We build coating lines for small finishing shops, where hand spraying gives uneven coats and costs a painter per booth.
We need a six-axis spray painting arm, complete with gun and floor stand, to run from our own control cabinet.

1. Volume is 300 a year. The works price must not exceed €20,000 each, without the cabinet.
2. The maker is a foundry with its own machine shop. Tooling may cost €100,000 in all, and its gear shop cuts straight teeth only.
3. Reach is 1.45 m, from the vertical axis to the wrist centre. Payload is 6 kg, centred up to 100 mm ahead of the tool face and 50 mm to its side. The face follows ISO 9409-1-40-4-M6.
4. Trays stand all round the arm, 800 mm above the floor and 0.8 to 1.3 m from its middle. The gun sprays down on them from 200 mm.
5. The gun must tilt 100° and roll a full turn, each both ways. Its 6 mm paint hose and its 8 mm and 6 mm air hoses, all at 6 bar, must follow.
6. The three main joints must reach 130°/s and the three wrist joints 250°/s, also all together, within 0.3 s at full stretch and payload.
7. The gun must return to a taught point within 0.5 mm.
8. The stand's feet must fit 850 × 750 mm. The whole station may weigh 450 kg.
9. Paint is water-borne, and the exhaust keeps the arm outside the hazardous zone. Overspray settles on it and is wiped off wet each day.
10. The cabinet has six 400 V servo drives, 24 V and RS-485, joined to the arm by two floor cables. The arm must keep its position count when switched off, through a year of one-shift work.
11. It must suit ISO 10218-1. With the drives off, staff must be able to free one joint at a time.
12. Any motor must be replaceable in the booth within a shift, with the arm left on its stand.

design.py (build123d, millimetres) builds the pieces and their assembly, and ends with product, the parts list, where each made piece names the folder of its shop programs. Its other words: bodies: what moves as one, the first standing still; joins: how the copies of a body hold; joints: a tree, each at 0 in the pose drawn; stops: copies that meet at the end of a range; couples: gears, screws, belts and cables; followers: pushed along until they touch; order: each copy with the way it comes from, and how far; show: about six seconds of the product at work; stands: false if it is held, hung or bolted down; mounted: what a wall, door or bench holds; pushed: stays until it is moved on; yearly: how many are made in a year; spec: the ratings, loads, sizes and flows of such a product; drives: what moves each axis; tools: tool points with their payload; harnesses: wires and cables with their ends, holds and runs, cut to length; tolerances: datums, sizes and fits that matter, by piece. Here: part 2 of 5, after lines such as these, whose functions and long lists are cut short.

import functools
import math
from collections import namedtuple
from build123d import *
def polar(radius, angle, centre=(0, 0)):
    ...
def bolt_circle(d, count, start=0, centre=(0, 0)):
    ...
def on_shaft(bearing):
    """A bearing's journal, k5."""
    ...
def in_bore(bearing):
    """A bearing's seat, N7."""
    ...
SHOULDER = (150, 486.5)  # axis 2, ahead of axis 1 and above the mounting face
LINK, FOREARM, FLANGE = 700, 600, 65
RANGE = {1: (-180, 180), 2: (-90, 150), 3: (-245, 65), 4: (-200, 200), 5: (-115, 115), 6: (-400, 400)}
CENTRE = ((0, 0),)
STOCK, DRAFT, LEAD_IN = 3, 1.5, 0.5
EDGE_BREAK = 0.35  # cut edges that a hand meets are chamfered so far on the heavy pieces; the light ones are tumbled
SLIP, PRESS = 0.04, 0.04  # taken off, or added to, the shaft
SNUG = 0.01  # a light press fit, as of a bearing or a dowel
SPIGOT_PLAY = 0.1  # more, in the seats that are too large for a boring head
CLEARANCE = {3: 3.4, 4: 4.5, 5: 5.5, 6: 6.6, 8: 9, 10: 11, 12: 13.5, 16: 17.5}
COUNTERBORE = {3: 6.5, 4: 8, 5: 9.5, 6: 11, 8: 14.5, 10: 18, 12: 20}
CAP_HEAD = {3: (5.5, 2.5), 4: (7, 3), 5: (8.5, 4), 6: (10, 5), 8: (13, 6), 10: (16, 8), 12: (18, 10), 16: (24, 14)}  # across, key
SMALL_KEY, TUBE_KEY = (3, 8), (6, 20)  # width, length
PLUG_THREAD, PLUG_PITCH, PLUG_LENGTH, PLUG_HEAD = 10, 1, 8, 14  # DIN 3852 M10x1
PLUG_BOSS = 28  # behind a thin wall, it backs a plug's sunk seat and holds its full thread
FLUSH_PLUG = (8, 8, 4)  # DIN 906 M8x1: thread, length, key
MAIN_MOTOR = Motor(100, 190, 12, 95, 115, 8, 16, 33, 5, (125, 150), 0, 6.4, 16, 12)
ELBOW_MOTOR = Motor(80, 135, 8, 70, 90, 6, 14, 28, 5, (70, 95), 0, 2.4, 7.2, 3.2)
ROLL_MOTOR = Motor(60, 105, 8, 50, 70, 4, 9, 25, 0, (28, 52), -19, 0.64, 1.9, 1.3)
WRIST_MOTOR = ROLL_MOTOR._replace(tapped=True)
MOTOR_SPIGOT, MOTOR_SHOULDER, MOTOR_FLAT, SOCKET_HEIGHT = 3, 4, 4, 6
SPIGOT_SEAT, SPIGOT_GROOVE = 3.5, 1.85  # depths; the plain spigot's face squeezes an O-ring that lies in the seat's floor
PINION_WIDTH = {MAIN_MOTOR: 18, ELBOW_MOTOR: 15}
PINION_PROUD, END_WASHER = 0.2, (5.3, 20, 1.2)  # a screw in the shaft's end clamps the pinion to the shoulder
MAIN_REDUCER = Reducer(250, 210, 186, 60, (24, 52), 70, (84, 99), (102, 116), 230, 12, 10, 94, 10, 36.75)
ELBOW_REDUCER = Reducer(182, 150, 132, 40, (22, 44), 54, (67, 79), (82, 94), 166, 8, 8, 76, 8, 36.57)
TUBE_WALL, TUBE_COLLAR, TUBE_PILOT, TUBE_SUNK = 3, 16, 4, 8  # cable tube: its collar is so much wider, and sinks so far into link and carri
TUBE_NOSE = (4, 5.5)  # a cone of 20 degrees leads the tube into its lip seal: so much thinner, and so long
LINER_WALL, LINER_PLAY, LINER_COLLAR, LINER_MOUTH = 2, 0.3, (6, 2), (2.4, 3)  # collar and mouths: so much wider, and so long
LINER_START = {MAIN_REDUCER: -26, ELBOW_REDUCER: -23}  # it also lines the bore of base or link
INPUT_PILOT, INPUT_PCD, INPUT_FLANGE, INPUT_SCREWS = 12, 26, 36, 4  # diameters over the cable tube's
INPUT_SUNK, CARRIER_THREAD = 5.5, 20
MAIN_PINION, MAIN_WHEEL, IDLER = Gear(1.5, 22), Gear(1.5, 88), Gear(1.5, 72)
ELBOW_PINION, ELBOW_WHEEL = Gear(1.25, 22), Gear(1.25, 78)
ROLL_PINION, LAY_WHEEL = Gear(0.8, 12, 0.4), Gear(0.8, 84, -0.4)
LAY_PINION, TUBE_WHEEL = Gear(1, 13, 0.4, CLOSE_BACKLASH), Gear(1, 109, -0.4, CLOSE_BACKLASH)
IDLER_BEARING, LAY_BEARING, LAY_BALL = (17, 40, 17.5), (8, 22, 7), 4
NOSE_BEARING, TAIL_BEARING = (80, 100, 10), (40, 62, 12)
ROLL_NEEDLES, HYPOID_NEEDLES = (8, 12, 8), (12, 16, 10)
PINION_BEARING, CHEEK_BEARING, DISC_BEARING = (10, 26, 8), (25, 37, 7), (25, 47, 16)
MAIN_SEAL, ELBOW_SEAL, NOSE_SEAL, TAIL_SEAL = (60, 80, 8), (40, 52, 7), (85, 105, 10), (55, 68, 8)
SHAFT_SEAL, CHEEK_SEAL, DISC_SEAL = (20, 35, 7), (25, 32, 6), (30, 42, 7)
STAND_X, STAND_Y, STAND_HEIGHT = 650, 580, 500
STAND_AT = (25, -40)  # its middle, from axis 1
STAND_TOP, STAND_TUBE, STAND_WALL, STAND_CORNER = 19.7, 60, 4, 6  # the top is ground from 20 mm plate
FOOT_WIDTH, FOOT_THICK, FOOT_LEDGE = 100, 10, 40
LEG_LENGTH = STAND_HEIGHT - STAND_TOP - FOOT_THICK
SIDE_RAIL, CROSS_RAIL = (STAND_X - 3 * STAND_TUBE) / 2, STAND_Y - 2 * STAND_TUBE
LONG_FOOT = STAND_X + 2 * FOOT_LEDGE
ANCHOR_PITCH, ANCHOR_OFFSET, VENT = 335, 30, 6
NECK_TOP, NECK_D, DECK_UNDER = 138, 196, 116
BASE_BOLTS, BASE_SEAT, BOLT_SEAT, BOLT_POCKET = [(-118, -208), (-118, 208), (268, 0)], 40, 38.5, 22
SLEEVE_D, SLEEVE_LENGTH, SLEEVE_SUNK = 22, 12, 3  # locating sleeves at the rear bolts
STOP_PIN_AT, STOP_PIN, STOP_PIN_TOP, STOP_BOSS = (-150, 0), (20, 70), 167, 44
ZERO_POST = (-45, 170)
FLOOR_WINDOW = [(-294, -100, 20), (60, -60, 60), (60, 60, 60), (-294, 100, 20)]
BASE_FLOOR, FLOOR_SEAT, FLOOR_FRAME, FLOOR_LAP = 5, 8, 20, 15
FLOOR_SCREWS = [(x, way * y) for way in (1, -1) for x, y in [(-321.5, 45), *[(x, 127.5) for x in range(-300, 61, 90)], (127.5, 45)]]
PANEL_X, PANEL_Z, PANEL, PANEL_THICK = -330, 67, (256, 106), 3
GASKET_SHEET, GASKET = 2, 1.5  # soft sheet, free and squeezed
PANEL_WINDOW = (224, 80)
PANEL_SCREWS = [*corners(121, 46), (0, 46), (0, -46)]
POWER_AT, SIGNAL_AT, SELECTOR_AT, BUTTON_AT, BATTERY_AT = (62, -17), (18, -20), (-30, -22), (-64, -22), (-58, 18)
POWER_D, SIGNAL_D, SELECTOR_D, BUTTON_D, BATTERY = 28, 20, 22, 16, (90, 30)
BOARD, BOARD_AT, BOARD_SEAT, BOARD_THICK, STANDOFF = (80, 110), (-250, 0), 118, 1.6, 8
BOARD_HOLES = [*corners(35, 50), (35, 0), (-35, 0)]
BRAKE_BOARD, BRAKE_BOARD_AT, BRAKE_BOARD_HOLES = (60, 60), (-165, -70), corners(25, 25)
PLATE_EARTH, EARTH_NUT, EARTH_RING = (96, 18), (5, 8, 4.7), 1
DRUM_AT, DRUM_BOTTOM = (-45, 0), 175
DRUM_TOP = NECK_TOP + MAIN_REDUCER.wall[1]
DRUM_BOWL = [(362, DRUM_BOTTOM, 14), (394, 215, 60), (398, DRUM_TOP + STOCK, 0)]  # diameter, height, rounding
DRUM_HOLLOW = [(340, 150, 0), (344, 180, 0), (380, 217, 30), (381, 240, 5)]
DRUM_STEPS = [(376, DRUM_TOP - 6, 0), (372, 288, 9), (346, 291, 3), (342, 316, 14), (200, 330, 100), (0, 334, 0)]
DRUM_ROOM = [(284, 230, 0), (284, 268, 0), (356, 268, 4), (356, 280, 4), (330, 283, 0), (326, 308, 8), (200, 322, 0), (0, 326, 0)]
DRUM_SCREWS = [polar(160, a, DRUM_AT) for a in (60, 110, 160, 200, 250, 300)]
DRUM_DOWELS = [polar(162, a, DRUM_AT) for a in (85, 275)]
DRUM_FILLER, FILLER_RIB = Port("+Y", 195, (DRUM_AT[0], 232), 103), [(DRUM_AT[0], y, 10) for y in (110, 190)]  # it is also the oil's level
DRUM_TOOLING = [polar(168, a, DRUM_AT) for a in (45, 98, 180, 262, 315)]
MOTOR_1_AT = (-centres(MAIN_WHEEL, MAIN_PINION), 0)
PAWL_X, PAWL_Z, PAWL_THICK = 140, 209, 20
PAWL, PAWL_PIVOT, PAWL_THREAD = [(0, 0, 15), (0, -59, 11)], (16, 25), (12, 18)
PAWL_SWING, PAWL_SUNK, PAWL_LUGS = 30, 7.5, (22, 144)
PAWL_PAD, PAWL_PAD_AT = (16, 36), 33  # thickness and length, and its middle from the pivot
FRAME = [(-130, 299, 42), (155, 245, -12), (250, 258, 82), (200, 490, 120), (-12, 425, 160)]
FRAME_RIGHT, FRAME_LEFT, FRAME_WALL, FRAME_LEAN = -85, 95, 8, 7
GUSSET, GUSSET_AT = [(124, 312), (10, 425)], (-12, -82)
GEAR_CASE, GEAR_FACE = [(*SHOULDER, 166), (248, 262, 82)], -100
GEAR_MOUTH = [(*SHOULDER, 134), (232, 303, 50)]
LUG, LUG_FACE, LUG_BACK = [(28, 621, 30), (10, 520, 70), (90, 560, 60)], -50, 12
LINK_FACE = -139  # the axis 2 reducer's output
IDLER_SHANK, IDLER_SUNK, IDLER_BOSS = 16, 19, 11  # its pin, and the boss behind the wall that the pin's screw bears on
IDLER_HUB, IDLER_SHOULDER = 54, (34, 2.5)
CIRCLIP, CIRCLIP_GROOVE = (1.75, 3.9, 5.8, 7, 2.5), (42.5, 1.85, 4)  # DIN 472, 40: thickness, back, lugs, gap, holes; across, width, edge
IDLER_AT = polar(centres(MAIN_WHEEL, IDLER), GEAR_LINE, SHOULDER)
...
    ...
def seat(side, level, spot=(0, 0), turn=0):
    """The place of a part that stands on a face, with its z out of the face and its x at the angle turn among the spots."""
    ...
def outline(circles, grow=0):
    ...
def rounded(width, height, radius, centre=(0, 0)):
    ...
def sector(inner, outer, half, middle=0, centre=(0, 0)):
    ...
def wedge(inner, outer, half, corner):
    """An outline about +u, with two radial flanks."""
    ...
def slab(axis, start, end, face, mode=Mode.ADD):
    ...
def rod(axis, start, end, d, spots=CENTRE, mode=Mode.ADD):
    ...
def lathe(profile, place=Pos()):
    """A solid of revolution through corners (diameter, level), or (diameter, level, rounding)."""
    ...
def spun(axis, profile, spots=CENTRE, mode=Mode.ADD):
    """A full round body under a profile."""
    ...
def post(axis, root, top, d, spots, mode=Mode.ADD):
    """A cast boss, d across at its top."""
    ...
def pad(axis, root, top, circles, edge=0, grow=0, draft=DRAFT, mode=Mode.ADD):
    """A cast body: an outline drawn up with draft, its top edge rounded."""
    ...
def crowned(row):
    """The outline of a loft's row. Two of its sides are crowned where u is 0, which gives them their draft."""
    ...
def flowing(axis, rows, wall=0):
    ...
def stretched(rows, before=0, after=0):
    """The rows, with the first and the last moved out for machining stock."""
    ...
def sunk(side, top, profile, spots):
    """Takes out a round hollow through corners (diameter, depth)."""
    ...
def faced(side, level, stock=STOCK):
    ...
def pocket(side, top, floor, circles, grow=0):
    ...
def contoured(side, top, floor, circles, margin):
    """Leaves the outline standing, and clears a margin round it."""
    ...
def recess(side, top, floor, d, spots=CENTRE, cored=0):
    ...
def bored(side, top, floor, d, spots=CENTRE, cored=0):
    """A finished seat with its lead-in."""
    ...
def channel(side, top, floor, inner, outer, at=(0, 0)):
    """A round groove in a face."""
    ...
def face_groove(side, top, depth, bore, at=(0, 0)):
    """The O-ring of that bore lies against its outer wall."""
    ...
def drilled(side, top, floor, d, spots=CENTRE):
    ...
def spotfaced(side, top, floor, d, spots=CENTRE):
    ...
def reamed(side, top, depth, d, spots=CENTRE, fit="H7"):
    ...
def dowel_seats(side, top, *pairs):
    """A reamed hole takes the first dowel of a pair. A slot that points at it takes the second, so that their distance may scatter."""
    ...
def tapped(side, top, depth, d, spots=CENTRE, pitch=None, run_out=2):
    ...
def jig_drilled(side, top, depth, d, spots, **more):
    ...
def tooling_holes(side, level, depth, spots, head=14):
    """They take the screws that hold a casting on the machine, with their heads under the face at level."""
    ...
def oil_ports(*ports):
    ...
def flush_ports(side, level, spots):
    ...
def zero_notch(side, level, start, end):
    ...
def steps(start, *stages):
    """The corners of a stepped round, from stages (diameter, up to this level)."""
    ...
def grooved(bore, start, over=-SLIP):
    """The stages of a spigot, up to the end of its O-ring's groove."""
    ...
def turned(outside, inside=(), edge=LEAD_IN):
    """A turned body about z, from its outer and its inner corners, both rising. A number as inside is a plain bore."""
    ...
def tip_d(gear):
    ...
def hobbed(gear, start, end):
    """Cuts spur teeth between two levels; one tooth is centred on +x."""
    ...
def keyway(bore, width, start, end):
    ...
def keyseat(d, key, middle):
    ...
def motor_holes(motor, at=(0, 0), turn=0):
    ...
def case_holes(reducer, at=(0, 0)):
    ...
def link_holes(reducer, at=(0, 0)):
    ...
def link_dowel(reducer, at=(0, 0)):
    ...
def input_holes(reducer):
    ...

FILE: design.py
# ======== Shoulder ========

def drum_skin():
    with BuildPart() as drum:
        spun("Z", DRUM_BOWL, [DRUM_AT])
        split(bisect_by=Plane(seat("+X", PAWL_X + STOCK, (0, PAWL_Z)) * Rot(DRAFT, 0, 0)), keep=Keep.BOTTOM)
        pad("Z", DRUM_TOP + STOCK, DRUM_BOTTOM, rounded(50, PAWL_LUGS[1], 6, (PAWL_X + PAWL_LUGS[0] - 25, 0)))
    return drum.part


def drum_room():
    with BuildPart() as room:
        spun("Z", DRUM_HOLLOW, [DRUM_AT])
        post("Z", DRUM_TOP, DRUM_BOTTOM, MAIN_REDUCER.d + 12, CENTRE, Mode.SUBTRACT)
        slab("Z", DRUM_BOTTOM, DRUM_TOP, outline(rounded(110, 256, 8, (PAWL_X - 20, 0))), Mode.SUBTRACT)
        slab("Z", DRUM_BOTTOM, DRUM_TOP, outline(FILLER_RIB), Mode.SUBTRACT)
        post("Z", DRUM_BOTTOM - 5, NECK_TOP + MAIN_REDUCER.wall[0] - 2, MAIN_REDUCER.spigot - 8, CENTRE)
    return room.part


def spigot_seat(side, level, motor, at):
    floor = level - sign(side) * SPIGOT_SEAT
    bored(side, level, floor, motor.spigot, [at])
    face_groove(side, floor, SPIGOT_GROOVE, motor.spigot, at)


def motor_seat(side, level, motor, at, through):
    """A motor's spigot recess, the way for its pinion and its four threads."""
    spigot_seat(side, level, motor, at)
    recess(side, level - sign(side) * SPIGOT_SEAT, through, motor.shaft + 24, [at])
    tapped(side, level, abs(through - level) + 2, motor.screw, motor_holes(motor, at))


def pawl_sweep():
    """The room in which the pawl swings, between its two pads."""
    (*_, hub), (_, length, tip) = PAWL
    return [(0, PAWL_Z, hub), *[(*polar(length, 90 + way * PAWL_SWING, (0, PAWL_Z)), tip) for way in (-1, 1)]]


@featured
def make_drum():
    r = MAIN_REDUCER
    flange, roof = NECK_TOP + r.flange[1], NECK_TOP + r.wall[0]
    with BuildPart() as drum:
        add(drum_skin())
        add(drum_room(), mode=Mode.SUBTRACT)
        tooling_holes("+Z", DRUM_TOP, DRUM_TOP - DRUM_BOTTOM + 1, DRUM_TOOLING, 17)
        faced("+Z", DRUM_TOP)
        motor_seat("+Z", DRUM_TOP, MAIN_MOTOR, MOTOR_1_AT, roof - STOCK)
        recess("+Z", DRUM_TOP, roof - STOCK, r.tube + 3)
        drilled("+Z", DRUM_TOP, roof - 2, CLEARANCE[12], DRUM_SCREWS)
        reamed("+Z", DRUM_TOP, DOWEL[1] / 2, DOWEL[0], DRUM_DOWELS)
        recess("-Z", DRUM_BOTTOM - 1, flange, r.d + 2, cored=r.spigot - 8)
        bored("-Z", flange, roof, r.spigot + SPIGOT_PLAY, cored=r.spigot - 10)
        recess("-Z", roof - STOCK, roof, r.spigot - 4, cored=r.tube)
        bored("-Z", roof, roof + MAIN_SEAL[2], MAIN_SEAL[1], cored=r.tube)
        tapped("-Z", flange, 19, r.screw, case_holes(r))
        spotfaced("-Z", roof - 4, roof + 1, COUNTERBORE[12], DRUM_SCREWS)
        zero_notch("-Z", DRUM_BOTTOM, *bolt_circle(24, 2, 90, ZERO_POST))
        pocket("+X", PAWL_X + PAWL_LUGS[0] + 1, PAWL_X, rounded(190, 60, 10.5, (0, PAWL_Z + 30)))
        pocket("+X", PAWL_X + PAWL_LUGS[0] + 1, PAWL_X, pawl_sweep(), PAWL_PAD[0])
        bored("+X", PAWL_X, PAWL_X - PAWL_SUNK, PAWL_PIVOT[0], [(0, PAWL_Z)])
        tapped("+X", PAWL_X - PAWL_SUNK, PAWL_THREAD[1] + 2.8, PAWL_THREAD[0], [(0, PAWL_Z)], run_out=1.6)
        oil_ports(DRUM_FILLER)
    return drum.part


def shoulder_skin():
    with BuildPart() as shoulder:
        pad("Y", 0, FRAME_RIGHT, FRAME, edge=24, draft=FRAME_LEAN)
        pad("Y", 0, FRAME_LEFT - 4, FRAME)
        pad("Y", FRAME_LEFT - 10, FRAME_LEFT + STOCK, HOOD)
        pad("Y", 0, GEAR_FACE - STOCK, GEAR_CASE, grow=2)
        pad("Y", 0, 20, GEAR_CASE, grow=2, draft=68)
        pad("Y", 0, LUG_FACE, LUG, edge=8)
        pad("Y", 0, LUG_BACK, LUG, edge=8)
        spun("Z", DRUM_STEPS, [DRUM_AT])
        spun("Z", GUSSET, [GUSSET_AT])
    return shoulder.part


def shoulder_oil_room():
    floor = LINK_FACE + MAIN_REDUCER.wall[0]
    with BuildPart() as room:
        pad("Y", GEAR_FACE + 22, floor + 2, GEAR_CASE, edge=5, grow=-FRAME_WALL)
        slab("Y", GEAR_FACE - 10, GEAR_FACE + 24, outline(GEAR_MOUTH))
        post("Y", floor + 4, floor - 2, 96, [SHOULDER], Mode.SUBTRACT)
        post("Y", floor + 4, floor - 5, 23, [IDLER_AT], Mode.SUBTRACT)
        for side, level, spot, _ in (SHOULDER_FILLER, SHOULDER_DRAIN):
            rod(side, level - PLUG_LENGTH, level + PLUG_LENGTH, PLUG_BOSS, [spot], Mode.SUBTRACT)
    return room.part


def shoulder_dry_room():
    wall = LINK_FACE + MAIN_REDUCER.wall[1]
    with BuildPart() as room:
        pad("Y", 0, FRAME_RIGHT + FRAME_WALL, FRAME, edge=16, grow=-FRAME_WALL, draft=FRAME_LEAN)
        pad("Y", 0, FRAME_LEFT - 16, FRAME, grow=-FRAME_WALL)
        slab("Y", FRAME_LEFT - 20, FRAME_LEFT + 10, outline(HOOD, -16))
        spun("Z", DRUM_ROOM, [DRUM_AT])
        rod("Z", DRUM_TOP - 6, DRUM_TOP + 70, 28, DRUM_SCREWS, Mode.SUBTRACT)
        slab("Y", GEAR_FACE - 12, wall - 3, outline(GEAR_CASE, -1), Mode.SUBTRACT)
        pad("Y", wall - 6, wall + 2, rounded(101, 101, 10, MOTOR_2_AT), mode=Mode.SUBTRACT)
        post("Y", wall - 6, wall + IDLER_BOSS + 2, 34, [IDLER_AT], Mode.SUBTRACT)
        post("Y", wall - 6, RISER_POST + 2, 16, [RISER_CLIP], Mode.SUBTRACT)
        post("Y", wall - 6, CROSS_POST + 2, 16, [CROSS_CLIP], Mode.SUBTRACT)
    return room.part


def clip_seat(side, level, spots):
    spotfaced(side, level + 2 * sign(side), level, 20, spots)
    tapped(side, level, 11, 6, spots)


@featured
def make_shoulder():
    floor, wall = (LINK_FACE + level for level in MAIN_REDUCER.wall)
    with BuildPart() as shoulder:
        add(shoulder_skin())
        add(shoulder_oil_room(), mode=Mode.SUBTRACT)
        add(shoulder_dry_room(), mode=Mode.SUBTRACT)
        recess("-Z", DRUM_TOP - 8, DRUM_TOP, DRUM_STEPS[0][0] + 6, [DRUM_AT], cored=DRUM_ROOM[0][0] - 4)
        tapped("-Z", DRUM_TOP, 25, 12, DRUM_SCREWS)
        dowel_seats("-Z", DRUM_TOP, DRUM_DOWELS)
        pocket("+Y", FRAME_LEFT + STOCK, FRAME_LEFT, HOOD, 2)
        tapped("+Y", FRAME_LEFT, 15, 6, HOOD_SCREWS)
        pocket("+Y", wall + IDLER_BOSS + 3, wall, rounded(103, 103, 10.5, MOTOR_2_AT))
        motor_seat("+Y", wall, MAIN_MOTOR, MOTOR_2_AT, floor)
        spotfaced("+Y", wall + IDLER_BOSS + 2, wall + IDLER_BOSS, 16, [IDLER_AT])
        drilled("+Y", wall + IDLER_BOSS, wall, CLEARANCE[6], [IDLER_AT])
        clip_seat("+Y", RISER_POST, [RISER_CLIP])
        clip_seat("+Y", CROSS_POST, [CROSS_CLIP])
        pocket("-Y", GEAR_FACE - 10, GEAR_FACE, GEAR_CASE, 1)
        tapped("-Y", GEAR_FACE, 21, 10, COVER_SCREWS)
        reamed("-Y", GEAR_FACE, DOWEL[1] / 2, DOWEL[0], COVER_DOWELS)
        recess("-Y", floor - STOCK, floor, 100, [SHOULDER])
        bored("-Y", floor, floor + MAIN_SEAL[2], MAIN_SEAL[1], [SHOULDER])
        recess("-Y", floor + MAIN_SEAL[2], wall, MAIN_REDUCER.tube + 3, [SHOULDER])
        spotfaced("-Y", floor - 6, floor - 3, 25, [IDLER_AT])
        reamed("-Y", floor - 3, IDLER_SUNK + 1, IDLER_SHANK, [IDLER_AT])
        spotfaced("-Y", LUG_FACE - 1, LUG_FACE + 1, 28, [LUG[0][:2]])
        tapped("-Y", LUG_FACE + 1, 28, 16, [LUG[0][:2]])
        oil_ports(SHOULDER_FILLER, SHOULDER_DRAIN)
    return shoulder.part


def buffer_lugs():
    """The lower arm's damper lands on their flat ends, at the two ends of axis 2."""
    inner, outer, span = BUFFER_LUG
    for end, way in zip(RANGE[2], (1, -1)):
        face = DAMPER_LINE - end + way * SHOULDER_DAMPER[2]
        spots = [(inner + BUFFER_CORNER, 0), (outer - BUFFER_CORNER, 0), (outer - BUFFER_CORNER, span), (inner + BUFFER_CORNER, span)]
        yield [(*polar(r, face + way * (a + math.degrees(BUFFER_CORNER / r)), SHOULDER), BUFFER_CORNER) for r, a in spots[::way]]


def gear_cover_skin():
    with BuildPart() as cover:
        pad("Y", GEAR_FACE + STOCK, COVER_RIM_FACE - 1, COVER_RIM, edge=4)
        pad("Y", GEAR_FACE, COVER_FACE, COVER_CROWN, edge=11, grow=2, draft=4)
        for lug in buffer_lugs():
            pad("Y", COVER_FACE + 2, BUFFER_FACE - DAMPER_THICK, lug, edge=2)
            fillet(cover.edges(Select.NEW), 3)
    return cover.part


def gear_cover_room():
    with BuildPart() as room:
        pad("Y", GEAR_FACE + STOCK, COVER_FACE + 8, COVER_SUMP, edge=6, draft=4)
        post("Y", GEAR_FACE + STOCK, COVER_FACE, MAIN_REDUCER.spigot - 8, [SHOULDER])
        post("Y", COVER_FACE, COVER_PLUG_SEAT + PLUG_LENGTH, PLUG_BOSS, COVER_PLUGS, Mode.SUBTRACT)
    return room.part


@featured
def make_gear_cover():
    r = MAIN_REDUCER
    flange = LINK_FACE + r.flange[0]
    with BuildPart() as cover:
        add(gear_cover_skin())
        add(gear_cover_room(), mode=Mode.SUBTRACT)
        tooling_holes("+Y", GEAR_FACE, GEAR_FACE - COVER_RIM_FACE + 2, COVER_TOOLING)
        faced("+Y", GEAR_FACE)
        recess("+Y", GEAR_FACE, flange, r.d + 2, [SHOULDER], cored=r.spigot - 10)
        bored("+Y", flange, COVER_FACE - 2, r.spigot + SPIGOT_PLAY, [SHOULDER], cored=r.spigot - 10)
        tapped("+Y", flange, 14.5, r.screw, case_holes(r, SHOULDER))
        drilled("+Y", GEAR_FACE, COVER_RIM_FACE - 2, CLEARANCE[10], COVER_SCREWS)
        dowel_seats("+Y", GEAR_FACE, COVER_DOWELS)
        spotfaced("-Y", COVER_FACE, COVER_RIM_FACE + 1, COUNTERBORE[10], COVER_SCREWS)
        spotfaced("-Y", COVER_FACE - 1, COVER_PLUG_SEAT, COUNTERBORE[10], COVER_PLUGS)
        tapped("-Y", COVER_PLUG_SEAT, 11, PLUG_THREAD, COVER_PLUGS, PLUG_PITCH)
        zero_notch("-Y", COVER_FACE, *[polar(radius, DAMPER_LINE, SHOULDER) for radius in (124, 145)])
    return cover.part


def hood_skin():
    face = FRAME_LEFT + GASKET
    with BuildPart() as hood:
        pad("Y", face - STOCK, face + HOOD_FLANGE + 1, HOOD, edge=2)
        pad("Y", face, HOOD_FACE, HOOD, edge=9, grow=-14.5, draft=3)
        pad("Y", face, HOOD_END, HOOD_POD, edge=18, draft=2)
        post("Y", HOOD_FACE - 2, HOOD_POST + 2, 16, hood_posts())
    return hood.part


def hood_room():
    root = FRAME_LEFT + GASKET - STOCK
    with BuildPart() as room:
        pad("Y", root, HOOD_FACE - HOOD_WALL, HOOD, edge=4, grow=-14.5 - HOOD_WALL, draft=3)
        pad("Y", root, HOOD_END - HOOD_WALL, HOOD_POD, edge=13, grow=-HOOD_WALL, draft=2)
        for at, way in zip(HOOD_FEEDERS, (205, 270)):  # ribs through which the risers feed the flange
            slab("Y", root, HOOD_END, outline([(*at, 9), (*polar(30, way, at), 9)]), Mode.SUBTRACT)
    return room.part


def hood_posts():
    return [FEED_CLIP, *bolt_circle(2 * VALVE_SCREWS, 2, 0, VALVE_AT)]


@featured
def make_motor_hood():
    face = FRAME_LEFT + GASKET
    with BuildPart() as hood:
        add(hood_skin())
        add(hood_room(), mode=Mode.SUBTRACT)
        faced("-Y", face)
        drilled("-Y", face, face + HOOD_FLANGE + 2, CLEARANCE[6], HOOD_SCREWS)
        spotfaced("+Y", face + HOOD_FLANGE + 2, face + HOOD_FLANGE, COUNTERBORE[6], HOOD_SCREWS)
        clip_seat("+Y", HOOD_POST, hood_posts())
    return hood.part


# ======== Lower arm ========

def link_hubs():
    """Reducer, its output face, hub sizes and place, at the shoulder and at the elbow."""
    return (MAIN_REDUCER, LINK_FACE, LOWER_HUB, (0, 0)), (ELBOW_REDUCER, ELBOW_FACE, UPPER_HUB, (0, LINK))


def lug_half():
    """Half the angle of the lug on which the elbow's damper lands, from either side."""
    return (360 + RANGE[3][0] - RANGE[3][1]) / 2 - ELBOW_DAMPER[2] - BRAKING


def link_skin():
    with BuildPart() as link:
        flowing("Z", LINK_ROWS)
        for _, face, (inner, outer, cap), at in link_hubs():
            spun("-Y", [(inner, -face - STOCK - 1), (outer, -cap - 4, 8), (outer - 10, -cap + STOCK + 1)], [at])
        slab("Y", LINK_FACE - 1, BUFFER_FACE, sector(60, SHOULDER_DAMPER[1] - 1, DAMPER_HORN, DAMPER_LINE))
        slab("Y", LINK_FACE - 1, BUFFER_FACE, sector(60, SHOULDER_DAMPER[0] - 1, SHOULDER_DAMPER[2], DAMPER_LINE))
        slab("Y", ELBOW_FACE + STOCK + 1, ELBOW_FACE - 25, sector(50, ELBOW_DAMPER[1], lug_half(), -90, (0, LINK)))
        spun("-Y", [(SMALL_CAP[0] + 14, -HATCH_FACE - STOCK), (SMALL_CAP[0] + 14, -HATCH_FACE + 20)], [HATCH_AT])
    return link.part


def link_room():
    with BuildPart() as room:
        flowing("Z", LINK_ROWS, LINK_WALL)
        for _, face, (*_, cap), at in link_hubs():
            rod("Y", cap, cap + CAP[1] + 6, CAP[0] + 16, [at], Mode.SUBTRACT)
            rod("Y", face - LINK_FLOOR - 2, cap - 10, HUB_ROOM, [at])
        rod("Y", HATCH_FACE + 10, HATCH_FACE - 30, SMALL_CAP[0] - 6, [HATCH_AT])
        post("Y", LOWER_HUB[2], LINK_POST + 2, 16, [LINK_CLIP, LINK_EARTH], Mode.SUBTRACT)
    return room.part


def damper_holes(damper, middle=0):
    return [polar((damper[0] + damper[1]) / 2, middle + way * DAMPER_SCREWS) for way in (1, -1)]

@featured
def make_lower_arm():
    with BuildPart() as link:
        add(link_skin())
        add(link_room(), mode=Mode.SUBTRACT)
        for r, face, (inner, outer, cap), at in link_hubs():
            recess("+Y", face + STOCK + 1, face, inner + 4, [at])
            bored("+Y", face, face - TUBE_PILOT, r.tube + TUBE_COLLAR, [at])
            bored("+Y", face - TUBE_PILOT, face - LINK_FLOOR - STOCK, r.tube, [at])
            drilled("+Y", face, face - LINK_FLOOR - STOCK, CLEARANCE[r.screw], link_holes(r, at))
            reamed("+Y", face, DOWEL[1] / 2, DOWEL[0], link_dowel(r, at))
            recess("-Y", cap - STOCK - 1, cap, outer + 2, [at], cored=HUB_ROOM - 2)
            bored("-Y", cap, cap + CAP[1], CAP[0], [at], cored=HUB_ROOM - 2)
            spotfaced("-Y", face - LINK_FLOOR - STOCK, face - LINK_FLOOR, CAP_HEAD[r.screw][0] + 1, link_holes(r, at))
        pocket("+Y", ELBOW_FACE + STOCK + 1, ELBOW_FACE, [(0, LINK - radius, 13) for radius in (UPPER_HUB[0] / 2, ELBOW_DAMPER[1] - 5)])
        recess("+Y", HATCH_FACE + STOCK, HATCH_FACE, SMALL_CAP[0] + 18, [HATCH_AT], cored=SMALL_CAP[0] - 8)
        bored("+Y", HATCH_FACE, HATCH_FACE - SMALL_CAP[1], SMALL_CAP[0], [HATCH_AT], cored=SMALL_CAP[0] - 8)
        clip_seat("+Y", LINK_POST, [LINK_CLIP, LINK_EARTH])
        zero_notch("+Y", LINK_FACE - 1, *[polar(radius, DAMPER_LINE) for radius in (118, 129)])
        zero_notch("+Y", ELBOW_FACE, (-61, LINK), (-68, LINK))
        tapped("-Y", BUFFER_FACE, 16, 6, damper_holes(SHOULDER_DAMPER, DAMPER_LINE))
    return link.part


# ======== Elbow ========

def elbow_skin():
    with BuildPart() as housing:
        flowing("X", stretched(ELBOW_ROWS, -STOCK - 1, STOCK + 1))
        pad("Y", -40, ELBOW_RING_FACE - STOCK, ELBOW_RING, grow=2)
        pad("Y", 0, SIDE_FACE + STOCK, SIDE_OPENING, grow=SIDE_RIM + 3)
    return housing.part


def elbow_oil_room():
    with BuildPart() as room:
        post("Y", ELBOW_RING_FACE - 10, ELBOW_FACE + ELBOW_REDUCER.wall[0] - 2, ELBOW_REDUCER.d - 4, CENTRE)
    return room.part


def elbow_dry_room():
    wall = ELBOW_FACE + ELBOW_REDUCER.wall[1]
    with BuildPart() as room:
        flowing("X", stretched(ELBOW_ROWS, -STOCK - 2, STOCK + 2), ELBOW_WALL)
        slab("Y", 20, SIDE_FACE + 10, outline(SIDE_OPENING))
        slab("Y", wall - 3, 30, outline(rounded(84, 83, 9, MOTOR_3_AT)))
        spun("Y", [(MOTOR_3_WAY[0], wall + 16), *steps(-4, (MOTOR_3_WAY[1], SIDE_FACE + STOCK))], [MOTOR_3_AT])
        post("Y", ELBOW_RING_FACE, wall - 3, ELBOW_REDUCER.d + 10, CENTRE, Mode.SUBTRACT)
        slab("Y", ELBOW_RING_FACE, wall - 2, outline(rounded(84, 100, 8, (0, MOTOR_3_AT[1] + 10))), Mode.SUBTRACT)
        rod("Y", wall - 4, wall + 2, ELBOW_MOTOR.square - 1, [MOTOR_3_AT], Mode.SUBTRACT)
        rod("Y", wall - 4, wall + 2, 14, motor_holes(ELBOW_MOTOR, MOTOR_3_AT), Mode.SUBTRACT)
        post("Y", wall - 5, ELBOW_POST + 2, 16, [ELBOW_CLIP], Mode.SUBTRACT)
        rod("X", ELBOW_BACK - 10, ELBOW_BACK + 24, 16, BACK_SCREWS + BACK_DOWELS + BELT_PLATE_SCREWS, Mode.SUBTRACT)
        rod("X", ELBOW_FRONT - 28, ELBOW_FRONT + 10, 16, NOSE_SCREWS + NOSE_DOWELS, Mode.SUBTRACT)
    return room.part


@featured
def make_elbow_housing():
    r = ELBOW_REDUCER
    floor, wall = (ELBOW_FACE + level for level in r.wall)
    with BuildPart() as housing:
        add(elbow_skin())
        add(elbow_oil_room(), mode=Mode.SUBTRACT)
        add(elbow_dry_room(), mode=Mode.SUBTRACT)
        faced("+Y", SIDE_FACE)
        tapped("+Y", SIDE_FACE, 20, 5, SIDE_SCREWS)
        spotfaced("+Y", wall + 2, floor - STOCK, ELBOW_MOTOR.shaft + 24, [MOTOR_3_AT])
        spotfaced("+Y", wall + 2, wall, 17, motor_holes(ELBOW_MOTOR, MOTOR_3_AT))
        recess("+Y", wall + 2, wall, ELBOW_MOTOR.square + 1, [MOTOR_3_AT])
        spigot_seat("+Y", wall, ELBOW_MOTOR, MOTOR_3_AT)
        clip_seat("+Y", ELBOW_POST, [ELBOW_CLIP])
        faced("-Y", ELBOW_RING_FACE)
        bored("-Y", ELBOW_RING_FACE, floor, r.d + SPIGOT_PLAY, cored=r.d - 8)
        recess("-Y", floor - STOCK, floor, r.d - 4)
        bored("-Y", floor, floor + ELBOW_SEAL[2], ELBOW_SEAL[1])
        recess("-Y", floor + ELBOW_SEAL[2], wall + STOCK, r.tube + 3)
        upper, lower = (motor_holes(ELBOW_MOTOR, MOTOR_3_AT)[k:k + 2] for k in (0, 2))
        spotfaced("-Y", ELBOW_RING_FACE, floor - 4, CLEARANCE[6], upper)  # the tap reaches the motor's threads from the gear side
        tapped("-Y", floor - 4, wall - floor + 6, ELBOW_MOTOR.screw, upper + lower)
        tapped("-Y", ELBOW_RING_FACE, 15, 6, ELBOW_COVER_SCREWS)
        faced("+X", ELBOW_FRONT, STOCK + 1)
        tapped("+X", ELBOW_FRONT, 19, 8, NOSE_SCREWS)
        reamed("+X", ELBOW_FRONT, DOWEL[1] / 2, DOWEL[0], NOSE_DOWELS)
        faced("-X", ELBOW_BACK, STOCK + 1)
        tapped("-X", ELBOW_BACK, 17, 6, BACK_SCREWS)
        tapped("-X", ELBOW_BACK, 12, 5, BELT_PLATE_SCREWS)
        reamed("-X", ELBOW_BACK, DOWEL[1] / 2, DOWEL[0], BACK_DOWELS)
        for side in ("+Z", "-Z"):
            spotfaced(side, sign(side) * (ELBOW_PLUG_SEAT + 7), sign(side) * ELBOW_PLUG_SEAT, PLUG_HEAD + 2, [ELBOW_PLUG])
            tapped(side, sign(side) * ELBOW_PLUG_SEAT, 18, PLUG_THREAD, [ELBOW_PLUG], PLUG_PITCH)
    return housing.part


def elbow_cover_skin():
    with BuildPart() as cover:
        pad("Y", ELBOW_RING_FACE + STOCK, ELBOW_COVER_FACE, ELBOW_RING, edge=14, draft=3)
        pad("Y", ELBOW_RING_FACE + STOCK, ELBOW_COVER_FACE, HORN_LOBE, edge=3, draft=3)
    return cover.part


def elbow_cover_room():
    with BuildPart() as room:
        post("Y", ELBOW_RING_FACE + STOCK, ELBOW_COVER_FACE, ELBOW_REDUCER.spigot - 8, CENTRE)
        post("Y", ELBOW_RING_FACE + STOCK, ELBOW_FACE + ELBOW_REDUCER.flange[0] + STOCK, ELBOW_REDUCER.d - 6, CENTRE)
    return room.part


@featured
def make_elbow_cover():
    r = ELBOW_REDUCER
    flange = ELBOW_FACE + r.flange[0]
    with BuildPart() as cover:
        add(elbow_cover_skin())
        add(elbow_cover_room(), mode=Mode.SUBTRACT)
        tooling_holes("+Y", ELBOW_RING_FACE, ELBOW_RING_FACE - ELBOW_COVER_FACE + 1, ELBOW_COVER_SCREWS[::2], 13)
        faced("+Y", ELBOW_RING_FACE)
        recess("+Y", ELBOW_RING_FACE, flange, r.d + 0.5, cored=r.spigot - 10)
        bored("+Y", flange, ELBOW_COVER_FACE - 1, r.spigot + SPIGOT_PLAY, cored=r.spigot - 10)
        tapped("+Y", flange, 15, r.screw, case_holes(r))
        drilled("+Y", ELBOW_RING_FACE, ELBOW_COVER_SEAT - 1, CLEARANCE[6], ELBOW_COVER_SCREWS[1::2])
        spotfaced("-Y", ELBOW_COVER_FACE, ELBOW_COVER_SEAT, COUNTERBORE[10], ELBOW_COVER_SCREWS[1:-1])
        spotfaced("-Y", ELBOW_COVER_FACE, ELBOW_COVER_SEAT, COUNTERBORE[6], [ELBOW_COVER_SCREWS[0], ELBOW_COVER_SCREWS[-1]])
        spotfaced("-Y", ELBOW_COVER_FACE, ELBOW_COVER_SEAT, 24, ELBOW_COVER_SCREWS[4:5])  # opens the one in the lobe, which would leave a fin
        pocket("-Y", ELBOW_COVER_FACE, ELBOW_COVER_FACE + HORN_SUNK, wedge(*HORN, HORN_CORNER), HORN_PLAY)
        tapped("-Y", ELBOW_COVER_FACE + HORN_SUNK, 20, 8, HORN_SCREWS)
        zero_notch("-Y", ELBOW_COVER_FACE, (-80, 0), (-94, 0))
    return cover.part


def nose_skin():
    with BuildPart() as nose:
        flowing("X", stretched(NOSE_ROWS, -STOCK, STOCK))
    return nose.part


def nose_room():
    with BuildPart() as room:
        pad("X", ELBOW_FRONT - STOCK, NOSE_FLOOR - 2, NOSE_POCKET, edge=4, grow=-2)
        post("X", NOSE_FLOOR - 4, NOSE_END + STOCK, NOSE_BEARING[1] - 10, CENTRE)
    return room.part


@featured
def make_nose():
    with BuildPart() as nose:
        add(nose_skin())
        add(nose_room(), mode=Mode.SUBTRACT)
        faced("-X", ELBOW_FRONT)
        pocket("-X", ELBOW_FRONT, NOSE_FLOOR, NOSE_POCKET)
        bored("-X", NOSE_FLOOR, NOSE_FLOOR + LAY_BEARING[2], LAY_BEARING[1], [LAY_AT])
        spotfaced("-X", NOSE_FLOOR + LAY_BEARING[2], NOSE_FLOOR + LAY_BEARING[2] + 1, 18, [LAY_AT])
        reamed("-X", NOSE_FLOOR, ROLL_NEEDLES[2], ROLL_NEEDLES[1], [MOTOR_4_AT], "R6")
        tapped("-X", ELBOW_FRONT, 12, 5, GEAR_PLATE_SCREWS)
        dowel_seats("-X", ELBOW_FRONT, NOSE_DOWELS, GEAR_PLATE_DOWELS[::-1])
        drilled("-X", ELBOW_FRONT, NOSE_SEAT + 1, CLEARANCE[8], NOSE_SCREWS)
        faced("+X", NOSE_END)
        bored("+X", NOSE_END, NOSE_SEAL_X, NOSE_SEAL[1], cored=NOSE_BEARING[1] - 12)
        bored("+X", NOSE_SEAL_X, NOSE_BEARING_X, in_bore(NOSE_BEARING), cored=NOSE_BEARING[1] - 12)
        spotfaced("+X", NOSE_BEARING_X, NOSE_SEAT, 24, NOSE_SCREWS)
        zero_notch("+X", NOSE_END, (58, 0), (68, 0))
        oil_ports(NOSE_FILLER, NOSE_DRAIN)
    return nose.part


def dome_skin():
    with BuildPart() as dome:
        flowing("X", stretched(DOME_ROWS, STOCK))
    return dome.part


def dome_room():
    with BuildPart() as room:
        flowing("X", [(level + ahead, *sizes) for ahead, (level, *sizes) in zip(DOME_CORE, DOME_ROWS)], DOME_WALL - 1)
        split(bisect_by=Plane.YZ.offset(BELT_FACE + STOCK), keep=Keep.BOTTOM)
        post("X", DOME_ROWS[-1][0], BELT_FACE + STOCK + 2, 20, BACK_SCREWS, Mode.SUBTRACT)
    return room.part


@featured
def make_belt_cover():
    with BuildPart() as cover:
        add(dome_skin())
        add(dome_room(), mode=Mode.SUBTRACT)
        faced("+X", BELT_FACE - GASKET, STOCK + GASKET)
        drilled("+X", BELT_FACE - GASKET, DOME_SEAT - 1, CLEARANCE[6], BACK_SCREWS)
        spotfaced("-X", DOME_ROWS[-1][0], DOME_SEAT, COUNTERBORE[6], BACK_SCREWS)
    return cover.part


# ======== Forearm and fork ========

def forearm_profile():
    journals = steps(FOREARM_TAIL, (on_shaft(TAIL_BEARING), ELBOW_FRONT), (TAIL_SEAT + SNUG, TUBE_WHEEL_X[1]), (TAIL_SEAT + 10, NOSE_FLOOR))
    nose = steps(NOSE_BEARING_X, (on_shaft(NOSE_BEARING), NOSE_BEARING_X + NOSE_BEARING[2]), (NOSE_SEAL[0], NOSE_END + 2), (FOREARM_D, FLARE[0]))
    flange = steps(FLARE[1] + EDGE_BREAK, (WRIST_D, FOREARM + FORK_BACK - 0.2), (WRIST_PILOT - SPIGOT_PLAY, FOREARM_END))  # the flare's end chamfers the scallops' floors
    return [*journals, *nose, *flange]


def forearm_room():
    with BuildPart() as room:
        spun("Z", [(TAIL_BORE, FOREARM_TAIL - 10), (TAIL_BORE, NOSE_FLOOR), (FOREARM_BORE - 24, NOSE_BEARING_X + 4), (FOREARM_BORE - 18, NOSE_END + 6), (FOREARM_BORE, NOSE_END + 20), (FOREARM_BORE, FOREARM_END + 10)])
    return room.part


@featured
def make_forearm():
    """Built along z."""
    (_, start), (groove, end) = grooved(WRIST_PILOT, WRIST_GROOVE)
    with BuildPart() as tube:
        turned(forearm_profile())
        add(lathe([(groove, start), (WRIST_D, start), (WRIST_D, end), (groove, end)]), mode=Mode.SUBTRACT)
        add(forearm_room(), mode=Mode.SUBTRACT)
        sunk("+Z", FOREARM_END, [(BULKHEAD[0] + 2 * LEAD_IN, 0), (BULKHEAD[0], LEAD_IN), BULKHEAD], CENTRE)
        drilled("+Z", FOREARM_END, FLARE[1] - 1, CLEARANCE[6], WRIST_SCREWS)
        rod("Z", *FLARE, SCALLOP, SCALLOPS, Mode.SUBTRACT)
        reamed("+Z", FOREARM_END, DOWEL[1] / 2, DOWEL[0], WRIST_DOWELS)
        keyseat(TAIL_SEAT, TUBE_KEY, TUBE_KEY_X)
        pocket("+X", TAIL_BEARING[0] / 2 + 0.5, TAIL_BEARING[0] / 2 - TAB_SLOT[1], [(0, z, TAB_SLOT[0] / 2) for z in (FOREARM_TAIL - 1, GEAR_PLATE_BACK)])
        zero_notch("+X", FOREARM_D / 2, (0, NOSE_END + 1), (0, NOSE_END + 10))
    return tube.part


def fork_skin():
    with BuildPart() as fork:
        spun("X", FORK_BODY)
        for way in (1, -1):
            pad("Y", 0, way * (CHEEK_FACE + STOCK), FORK_CHEEK, edge=5, grow=1.5)
    return fork.part


def fork_pocket():
    half = [(*polar(43, PINION_LINE - 40), 10.5), (*PINION_AT[5], 20), (*polar(42, PINION_LINE + 26), 10.5)]
    return half + [(-u, -v, r) for u, v, r in half]


def fork_gap(crotch):
    return rounded(130, 2 * FORK_GAP, 10.5, (crotch + 65, 0))


@featured
def make_fork():
    pinions, needles = list(PINION_AT.values()), HYPOID_NEEDLES_X + HYPOID_NEEDLES[2]
    with BuildPart() as fork:
        add(fork_skin())
        faced("-X", FORK_BACK)
        bored("-X", FORK_BACK, FORK_FLOOR, WRIST_PILOT)
        pocket("-X", FORK_FLOOR, HOLDER_SEAT, fork_pocket())
        bored("-X", HOLDER_SEAT, HOLDER_X[1] + 1, HOLDER_D, pinions)
        drilled("-X", HOLDER_X[1] + 1, HYPOID_NEEDLES_X - 1, HYPOID_NEEDLES[1] + 0.5, pinions)
        reamed("-X", HYPOID_NEEDLES_X - 1, HYPOID_NEEDLES[2] + 1, HYPOID_NEEDLES[1], pinions, "R6")
        drilled("-X", HOLDER_SEAT, GALLERY - HYPOID_D / 2, GALLERY, GALLERIES)
        drilled("-X", needles, PINION_HEAD[1] + 1, HYPOID_NEEDLES[0] + 1.5, pinions)
        tapped("-X", HOLDER_SEAT, 9, 4, HOLDER_SCREWS)
        tapped("-X", FORK_FLOOR, 14, 6, WRIST_SCREWS)
        dowel_seats("-X", FORK_FLOOR, WRIST_DOWELS)
        for side in ("+Y", "-Y"):
            way, floor = sign(side), CHEEK_BEARING_Y + CHEEK_BEARING[2]
            recess(side, way * (CHEEK_FACE + STOCK), way * CHEEK_FACE, CHEEK_COVER[0] + 6)
            bored(side, way * CHEEK_FACE, way * floor, CHEEK_ROOM)
            channel(side, way * floor, way * TOOTH_FLOOR, *TOOTH_ROOM)
            bored(side, way * floor, way * CHEEK_BEARING_Y, in_bore(CHEEK_BEARING))
            bored(side, way * CHEEK_BEARING_Y, way * (FORK_GAP - 1), CHEEK_SEAL[1])
            tapped(side, way * CHEEK_FACE, 8, 3, CHEEK_SCREWS)
        for side in ("+Z", "-Z"):
            way = sign(side)
            pocket(side, way * (WRIST_D / 2 - 6), way * FORK_WEB_HALF, fork_gap(FORK_CROTCH))
            pocket(side, way * FORK_WEB_HALF, -way, fork_gap(FORK_WEB))
            spotfaced(side, way * WRIST_D / 2, way * FORK_PLUG_SEAT, PLUG_HEAD + 2, [FORK_PLUG])
            drilled(side, way * FORK_PLUG_SEAT, way * 24, 6, [FORK_PLUG])
            tapped(side, way * FORK_PLUG_SEAT, 11, PLUG_THREAD, [FORK_PLUG], PLUG_PITCH)
            spotfaced(side, way * (CHEEK_PLUG_SEAT + 2), way * CHEEK_PLUG_SEAT, FLUSH_PLUG[0] + 2, CHEEK_PLUGS)
            flush_ports(side, way * CHEEK_PLUG_SEAT, CHEEK_PLUGS)
        zero_notch("+X", FORK_CHEEK[0][2] + 0.5, (FORK_GAP - 1, 0), (FORK_GAP + 9, 0))
    return fork.part


# ======== Pedestal ========

def stand_tube(length):
    with BuildPart() as tube:
        section = rounded(STAND_TUBE, STAND_TUBE, STAND_CORNER)
        slab("Z", -length / 2, length / 2, outline(section))
        slab("Z", -length / 2, length / 2, outline(section, -STAND_WALL), Mode.SUBTRACT)
        drilled("+X", STAND_TUBE / 2, STAND_TUBE / 2 - STAND_WALL - 1, VENT)  # vents the weld
    return tube.part


@featured
def make_stand_leg():
    return stand_tube(LEG_LENGTH)


@featured
def make_side_rail():
    return stand_tube(SIDE_RAIL)


@featured
def make_cross_rail():
    return stand_tube(CROSS_RAIL)


def foot(length, anchors):
    with BuildPart() as bar:
        Box(length, FOOT_WIDTH, FOOT_THICK)
        drilled("+Z", FOOT_THICK / 2, -FOOT_THICK / 2 - 1, CLEARANCE[12], [(x, ANCHOR_OFFSET) for x in anchors])
    return bar.part


@featured
def make_long_foot():
    return foot(LONG_FOOT, (-ANCHOR_PITCH, 0, ANCHOR_PITCH))


@featured
def make_short_foot():
    return foot(CROSS_RAIL, (0,))


@featured
def make_stand_top():
    with BuildPart() as top:
        slab("Z", -STAND_TOP, 0, outline(rounded(STAND_X + 10, STAND_Y + 10, 10, STAND_AT)))
        chamfer(top.edges().filter_by(Axis.Z, reverse=True), EDGE_BREAK)
        jig_drilled("+Z", 0, SLEEVE_SUNK, SLEEVE_D, BASE_BOLTS[:2], ream=SLEEVE_D)
        tapped("+Z", 0, STAND_TOP + 4, 16, BASE_BOLTS)
    return top.part


@featured
def make_locating_sleeve():
    with BuildPart() as sleeve:
        turned(steps(0, (SLEEVE_D - SLIP, SLEEVE_LENGTH)), CLEARANCE[16])
    return sleeve.part


# ======== Plates, gaskets and stops ========

def panel(thickness):
    slab("Z", 0, thickness, outline(rounded(*PANEL, 6)))
    rod("Z", 0, thickness, CLEARANCE[5], PANEL_SCREWS, Mode.SUBTRACT)


def battery_holes(at=(0, 0)):
    return bolt_circle(BATTERY[0] + 10, 2, 0, at)


@featured
def make_connector_plate():
    with BuildPart() as plate:
        panel(PANEL_THICK)
        for at, d in ((POWER_AT, POWER_D), (SIGNAL_AT, SIGNAL_D), (SELECTOR_AT, SELECTOR_D), (BUTTON_AT, BUTTON_D)):
            rod("Z", 0, PANEL_THICK, d + 0.4, [at], Mode.SUBTRACT)
        rod("Z", 0, PANEL_THICK, CLEARANCE[5], [PLATE_EARTH], Mode.SUBTRACT)
        slab("Z", 0, PANEL_THICK, outline(rounded(*BATTERY, 3, BATTERY_AT), 0.3), Mode.SUBTRACT)
        tapped("+Z", PANEL_THICK, PANEL_THICK + 1, 3, battery_holes(BATTERY_AT))
    return plate.part


@featured
def make_plate_gasket():
    with BuildPart() as gasket:
        panel(GASKET_SHEET)
        slab("Z", 0, GASKET_SHEET, outline(rounded(*PANEL_WINDOW, 10)), Mode.SUBTRACT)
    return gasket.part


def floor_panel(thickness):
    slab("Z", 0, thickness, outline(FLOOR_WINDOW, FLOOR_LAP))
    rod("Z", 0, thickness, CLEARANCE[5], FLOOR_SCREWS, Mode.SUBTRACT)


@featured
def make_floor_plate():
    with BuildPart() as plate:
        floor_panel(PANEL_THICK)
    return plate.part


@featured
def make_floor_gasket():
    with BuildPart() as gasket:
        floor_panel(GASKET_SHEET)
        slab("Z", 0, GASKET_SHEET, outline(FLOOR_WINDOW), Mode.SUBTRACT)
    return gasket.part


@featured
def make_hood_gasket():
    with BuildPart() as gasket:
        slab("Z", 0, GASKET_SHEET, outline(HOOD, -0.5))
        slab("Z", 0, GASKET_SHEET, outline(HOOD, -16), Mode.SUBTRACT)
        rod("Z", 0, GASKET_SHEET, CLEARANCE[6], HOOD_SCREWS, Mode.SUBTRACT)
    return gasket.part


@featured
def make_side_cover():
    with BuildPart() as cover:
        slab("Z", 0, SIDE_THICK, outline(SIDE_OPENING, SIDE_RIM + 1.5))
        drilled("+Z", SIDE_THICK, -1, CLEARANCE[5], SIDE_SCREWS)
        tapped("+Z", SIDE_THICK, SIDE_THICK + 2, 6, [SIDE_ARCH_CLIP, SIDE_HOSE_CLIP])
    return cover.part


@featured
def make_side_gasket():
    with BuildPart() as gasket:
        slab("Z", 0, GASKET_SHEET, outline(SIDE_OPENING, SIDE_RIM + 1.5))
        rod("Z", 0, GASKET_SHEET, CLEARANCE[5], SIDE_SCREWS, Mode.SUBTRACT)
        slab("Z", 0, GASKET_SHEET, outline(SIDE_OPENING), Mode.SUBTRACT)
    return gasket.part


@featured
def make_belt_gasket():
    with BuildPart() as gasket:
        slab("Z", 0, GASKET_SHEET, outline(crowned(ELBOW_ROWS[0]), -0.3))
        slab("Z", 0, GASKET_SHEET, outline(BELT_WINDOW), Mode.SUBTRACT)
        rod("Z", 0, GASKET_SHEET, CLEARANCE[6], BACK_SCREWS, Mode.SUBTRACT)
    return gasket.part


def bare_board(size, holes):
    with BuildPart() as board:
        with BuildSketch():
            Rectangle(*size)
            with Locations(*holes):
                Circle(1.6, mode=Mode.SUBTRACT)
        extrude(amount=BOARD_THICK)
    return board.part


@featured
def make_measurement_board():
    return bare_board(BOARD, BOARD_HOLES)


@featured
def make_brake_board():
    return bare_board(BRAKE_BOARD, BRAKE_BOARD_HOLES)


@featured
def make_stop_pawl():
    """Swings aside onto one of two pads before it stops axis 1, so that the axis makes a full turn."""
    with BuildPart() as pawl:
        slab("Z", 0, PAWL_THICK, outline(PAWL))
        drilled("+Z", PAWL_THICK, -1, PAWL_PIVOT[0] + 0.25)
        recess("+Z", PAWL_THICK, PAWL_PIVOT[1] - PAWL_SUNK - 0.5, 25)
    return pawl.part


@featured
def make_pawl_pad():
    with BuildPart() as block:
        slab("Z", 0, PAWL_THICK, outline(rounded(*PAWL_PAD, 2)))
    return block.part


@featured
def make_stop_pin():
    """Tough, not hard: in a crash it bends, at about 40 kN, and takes what the pad can't. It is drawn by its thread and renewed."""
    d, length = STOP_PIN
    with BuildPart() as pin:
        turned(steps(0, (d + 3 * SNUG, length)))
        tapped("+Z", length, 10, 8)
    return pin.part


def damper_face(inner, outer, half):
    with BuildSketch() as sketch:
        add(sector(inner, outer, half))
        fillet(sketch.vertices(), 5)
    return sketch.face()


def horn_gap():
    """It tapers on all sides, and runs out beyond the damper."""
    inner, outer, _ = SHOULDER_DAMPER
    with BuildPart() as gap:
        loft([plane("Z", z) * sector(inner - over, outer + over, DAMPER_HORN + play) for z, play, over in DAMPER_GAP])
    return gap.part

@featured
def make_shoulder_damper():
    """It straddles the lower arm's horn, so that each end is squeezed between the horn and a lug."""
    inner, outer, half = SHOULDER_DAMPER
    with BuildPart() as block:
        loft([plane("Z", z) * damper_face(inner + lean, outer - lean, half - lean / 2) for z, lean in ((-DAMPER_THICK, 0), (DAMPER_THICK, 0.5))])
        add(horn_gap(), mode=Mode.SUBTRACT)
        rod("Z", 0, DAMPER_THICK, DAMPER_SLEEVE[1], damper_holes(SHOULDER_DAMPER), Mode.SUBTRACT)
    return block.part


@featured
def make_elbow_damper():
    with BuildPart() as block:
        slab("Z", 0, ELBOW_DAMPER_THICK, damper_face(*ELBOW_DAMPER))
        slab("Z", 0, ELBOW_DAMPER_THICK, outline(wedge(*HORN, HORN_CORNER)), Mode.SUBTRACT)
    return block.part


@featured
def make_elbow_horn():
    """The damper is bonded round it, and after a crash the two are renewed as one, with the oil room shut."""
    with BuildPart() as horn:
        slab("Z", -HORN_SUNK, ELBOW_DAMPER_THICK, outline(wedge(*HORN, HORN_CORNER)))
        drilled("-Z", -HORN_SUNK, HORN_SEAT + 1, CLEARANCE[8], HORN_SCREWS)
        spotfaced("+Z", ELBOW_DAMPER_THICK, HORN_SEAT, COUNTERBORE[8], HORN_SCREWS)
    return horn.part


# ======== Drives of axes 1 to 3

def cable_tube(reducer):
    collar, end = reducer.tube + TUBE_COLLAR, reducer.wall[1] - 2
    outside = steps(-TUBE_PILOT, *grooved(collar, TUBE_GROOVE), (collar - SLIP, TUBE_SUNK - 0.1), (reducer.tube, end - TUBE_NOSE[1]))
    inside = steps(-TUBE_PILOT, (reducer.tube + LINER_COLLAR[0], LINER_COLLAR[1] - TUBE_PILOT), (reducer.tube - 2 * TUBE_WALL, end))
    with BuildPart() as tube:
        turned([*outside, (reducer.tube - TUBE_NOSE[0], end)], inside)
    return tube.part


@featured
def make_main_cable_tube():
    return cable_tube(MAIN_REDUCER)


@featured
def make_elbow_cable_tube():
    return cable_tube(ELBOW_REDUCER)


def tube_liner(reducer):
    """The greased wires slide in it, clear of all metal edges. Its collar lies caught under the cable tube's."""
    start, end, d = LINER_START[reducer], reducer.wall[1], reducer.tube - 2 * TUBE_WALL - LINER_PLAY
    (wider, thick), (flare, deep), bore = LINER_COLLAR, LINER_MOUTH, d - 2 * LINER_WALL
    outside = steps(start, (d, -TUBE_PILOT), (reducer.tube + wider - LINER_PLAY, thick - TUBE_PILOT - 0.1), (d, end))
    with BuildPart() as liner:
        turned(outside, [(bore + flare, start), *steps(start + deep, (bore, end - deep)), (bore + flare, end)], 0.3)
    return liner.part


@featured
def make_main_tube_liner():
    return tube_liner(MAIN_REDUCER)


@featured
def make_elbow_tube_liner():
    return tube_liner(ELBOW_REDUCER)


def centre_gear(gear, reducer):
    start, end = reducer.gear
    with BuildPart() as wheel:
        turned(steps(start, (tip_d(gear), end)), reducer.tube + INPUT_PILOT)
        drilled("+Z", end, start - 1, CLEARANCE[5], input_holes(reducer))
        spotfaced("+Z", end, end - INPUT_SUNK, COUNTERBORE[5], input_holes(reducer))
        hobbed(gear, start, end)
    return wheel.part


@featured
def make_main_centre_gear():
    return centre_gear(MAIN_WHEEL, MAIN_REDUCER)


@featured
def make_elbow_centre_gear():
    return centre_gear(ELBOW_WHEEL, ELBOW_REDUCER)


def keyed_gear(gear, width, bore, key, *hub, counterbore=()):
    """A spur gear from z = 0, with the stages of its hub behind the teeth."""
    outside = steps(0, (tip_d(gear), width), *hub)
    with BuildPart() as wheel:
        turned(outside, steps(0, *counterbore, (bore, outside[-1][1])), 0.3)
        keyway(bore, key, 0, outside[-1][1])
        hobbed(gear, 0, width)
    return wheel.part


def motor_pinion(gear, motor, hub):
    return keyed_gear(gear, PINION_WIDTH[motor], motor.shaft, motor.key, (hub, motor.reach + PINION_PROUD - MOTOR_SHOULDER))


@featured
def make_main_pinion():
    return motor_pinion(MAIN_PINION, MAIN_MOTOR, 28)


@featured
def make_elbow_pinion():
    return motor_pinion(ELBOW_PINION, ELBOW_MOTOR, 24)


@featured
def make_idler():
    """Its shoulder keeps it from the reducer, and a circlip from the wall."""
    (start, end), (bore, shoulder), (groove, width, edge) = MAIN_REDUCER.gear, IDLER_SHOULDER, CIRCLIP_GROOVE
    ring = IDLER_BEARING[2]
    hub = ring + width + edge
    with BuildPart() as wheel:
        turned(steps(-shoulder, (IDLER_HUB, 0), (tip_d(IDLER), end - start), (IDLER_HUB, hub)), steps(-shoulder, (bore, 0), (in_bore(IDLER_BEARING), hub)))
        rod("Z", ring, ring + width, groove, mode=Mode.SUBTRACT)
        hobbed(IDLER, 0, end - start)
    return wheel.part


@featured
def make_idler_pin():
    """A screw from behind the wall draws it home, and so clamps the bearing's inner ring. Its tight shank keeps the oil from the screw's hole."""
    with BuildPart() as pin:
        turned(steps(-IDLER_SUNK, (IDLER_SHANK + 3 * SNUG, 0.2), (on_shaft(IDLER_BEARING), IDLER_BEARING[2]), (22, IDLER_BEARING[2] + 4)), edge=0.3)
        tapped("-Z", -IDLER_SUNK, 13, 6)
    return pin.part


# ======== Drives of axes 4 to 6 in the elbow

@featured
def make_gear_plate():
    with BuildPart() as plate:
        shoulder, spigot, boss = GEAR_PLATE_BACK + TAIL_BEARING[2], GEAR_PLATE_BACK + SPIGOT_SEAT, TAIL_SEAL_X + TAIL_SEAL[2]
        slab("X", GEAR_PLATE_BACK, boss, outline(GEAR_PLATE))
        contoured("+X", boss, ELBOW_FRONT, rounded(TAIL_BOSS, TAIL_BOSS, 36), 95)
        bored("-X", GEAR_PLATE_BACK, shoulder, in_bore(TAIL_BEARING))
        recess("-X", shoulder, TAIL_SEAL_X + 0.5, TAIL_SEAL[0] + 2)
        spigot_seat("-X", GEAR_PLATE_BACK, ROLL_MOTOR, MOTOR_4_AT)
        spotfaced("-X", spigot, ELBOW_FRONT + 0.5, SLEEVE + 2, [MOTOR_4_AT])
        spotfaced("-X", GEAR_PLATE_BACK, ELBOW_FRONT + 0.5, CLEARANCE[5], GEAR_PLATE_SCREWS)
        tapped("-X", GEAR_PLATE_BACK, 10, ROLL_MOTOR.screw, motor_holes(ROLL_MOTOR, MOTOR_4_AT))
        bored("+X", boss, TAIL_SEAL_X, TAIL_SEAL[1])
        bored("+X", ELBOW_FRONT, ELBOW_FRONT - LAY_BEARING[2], LAY_BEARING[1], [LAY_AT])
        spotfaced("+X", ELBOW_FRONT - LAY_BEARING[2], ELBOW_FRONT - LAY_BEARING[2] - 1, 18, [LAY_AT])
        reamed("+X", ELBOW_FRONT, DOWEL[1] / 2, DOWEL[0], GEAR_PLATE_DOWELS)
    return plate.part


@featured
def make_roll_pinion():
    """Its far end runs in a needle bearing in the nose."""
    start, end = LAY_WHEEL_X[0] - 1, LAY_WHEEL_X[1] + 1
    with BuildPart() as pinion:
        turned(steps(SLEEVE_START, (SLEEVE, SLEEVE_END), (8, start), (tip_d(ROLL_PINION), end), (ROLL_NEEDLES[0] - SNUG / 2, NOSE_FLOOR + ROLL_NEEDLES[2])), edge=0.3)
        reamed("-Z", SLEEVE_START, GEAR_PLATE_BACK + ROLL_MOTOR.reach + 0.5 - SLEEVE_START, ROLL_MOTOR.shaft)
        tapped("+X", SLEEVE / 2, 6, 4, [(0, z) for z in SLEEVE_SCREWS])
        hobbed(ROLL_PINION, start, end)
    return pinion.part


@featured
def make_layshaft():
    journal, width = on_shaft(LAY_BEARING), LAY_BEARING[2]
    start, end = TUBE_WHEEL_X[0] - 1, TUBE_WHEEL_X[1] + 1
    with BuildPart() as shaft:
        turned(steps(ELBOW_FRONT - width, (journal, ELBOW_FRONT), (LAY_SEAT, start), (tip_d(LAY_PINION), end), (LAY_SEAT + 1.2, LAY_WHEEL_X[0]), (LAY_SEAT + PRESS / 2, NOSE_FLOOR - LAY_FLOAT), (journal, NOSE_FLOOR + width)), edge=0.3)
        keyseat(LAY_SEAT, SMALL_KEY, sum(LAY_WHEEL_X) / 2)
        hobbed(LAY_PINION, start, end)
    return shaft.part


@featured
def make_lay_wheel():
    return keyed_gear(LAY_WHEEL, LAY_WHEEL_X[1] - LAY_WHEEL_X[0], LAY_SEAT, SMALL_KEY[0])


@featured
def make_tube_wheel():
    """It is pushed on cold and clamped by the locknut; the tail seal runs on its hub, and two threads take a puller."""
    (start, end), hub = TUBE_WHEEL_X, TAIL_SEAL[0]
    with BuildPart() as wheel:
        turned([(hub - 3, TUBE_HUB_X), *steps(TUBE_HUB_X + 4, (hub, start), (tip_d(TUBE_WHEEL), end))], TAIL_SEAT, 0.3)
        tapped("+Z", end, end - start + 2, 6, PULLER_HOLES)
        keyway(TAIL_SEAT, TUBE_KEY[0], TUBE_HUB_X, end)
        hobbed(TUBE_WHEEL, start, end)
    return wheel.part


def belt_slot(line, at, d):
    """A slot along which a motor slides to tension its belt."""
    return [(*polar(slide, line, at), d / 2) for slide in BELT_SLIDE]


def wrist_motor_holes(axis):
    return motor_holes(WRIST_MOTOR, WRIST_MOTOR_AT[axis], SLIDE_LINE[axis])
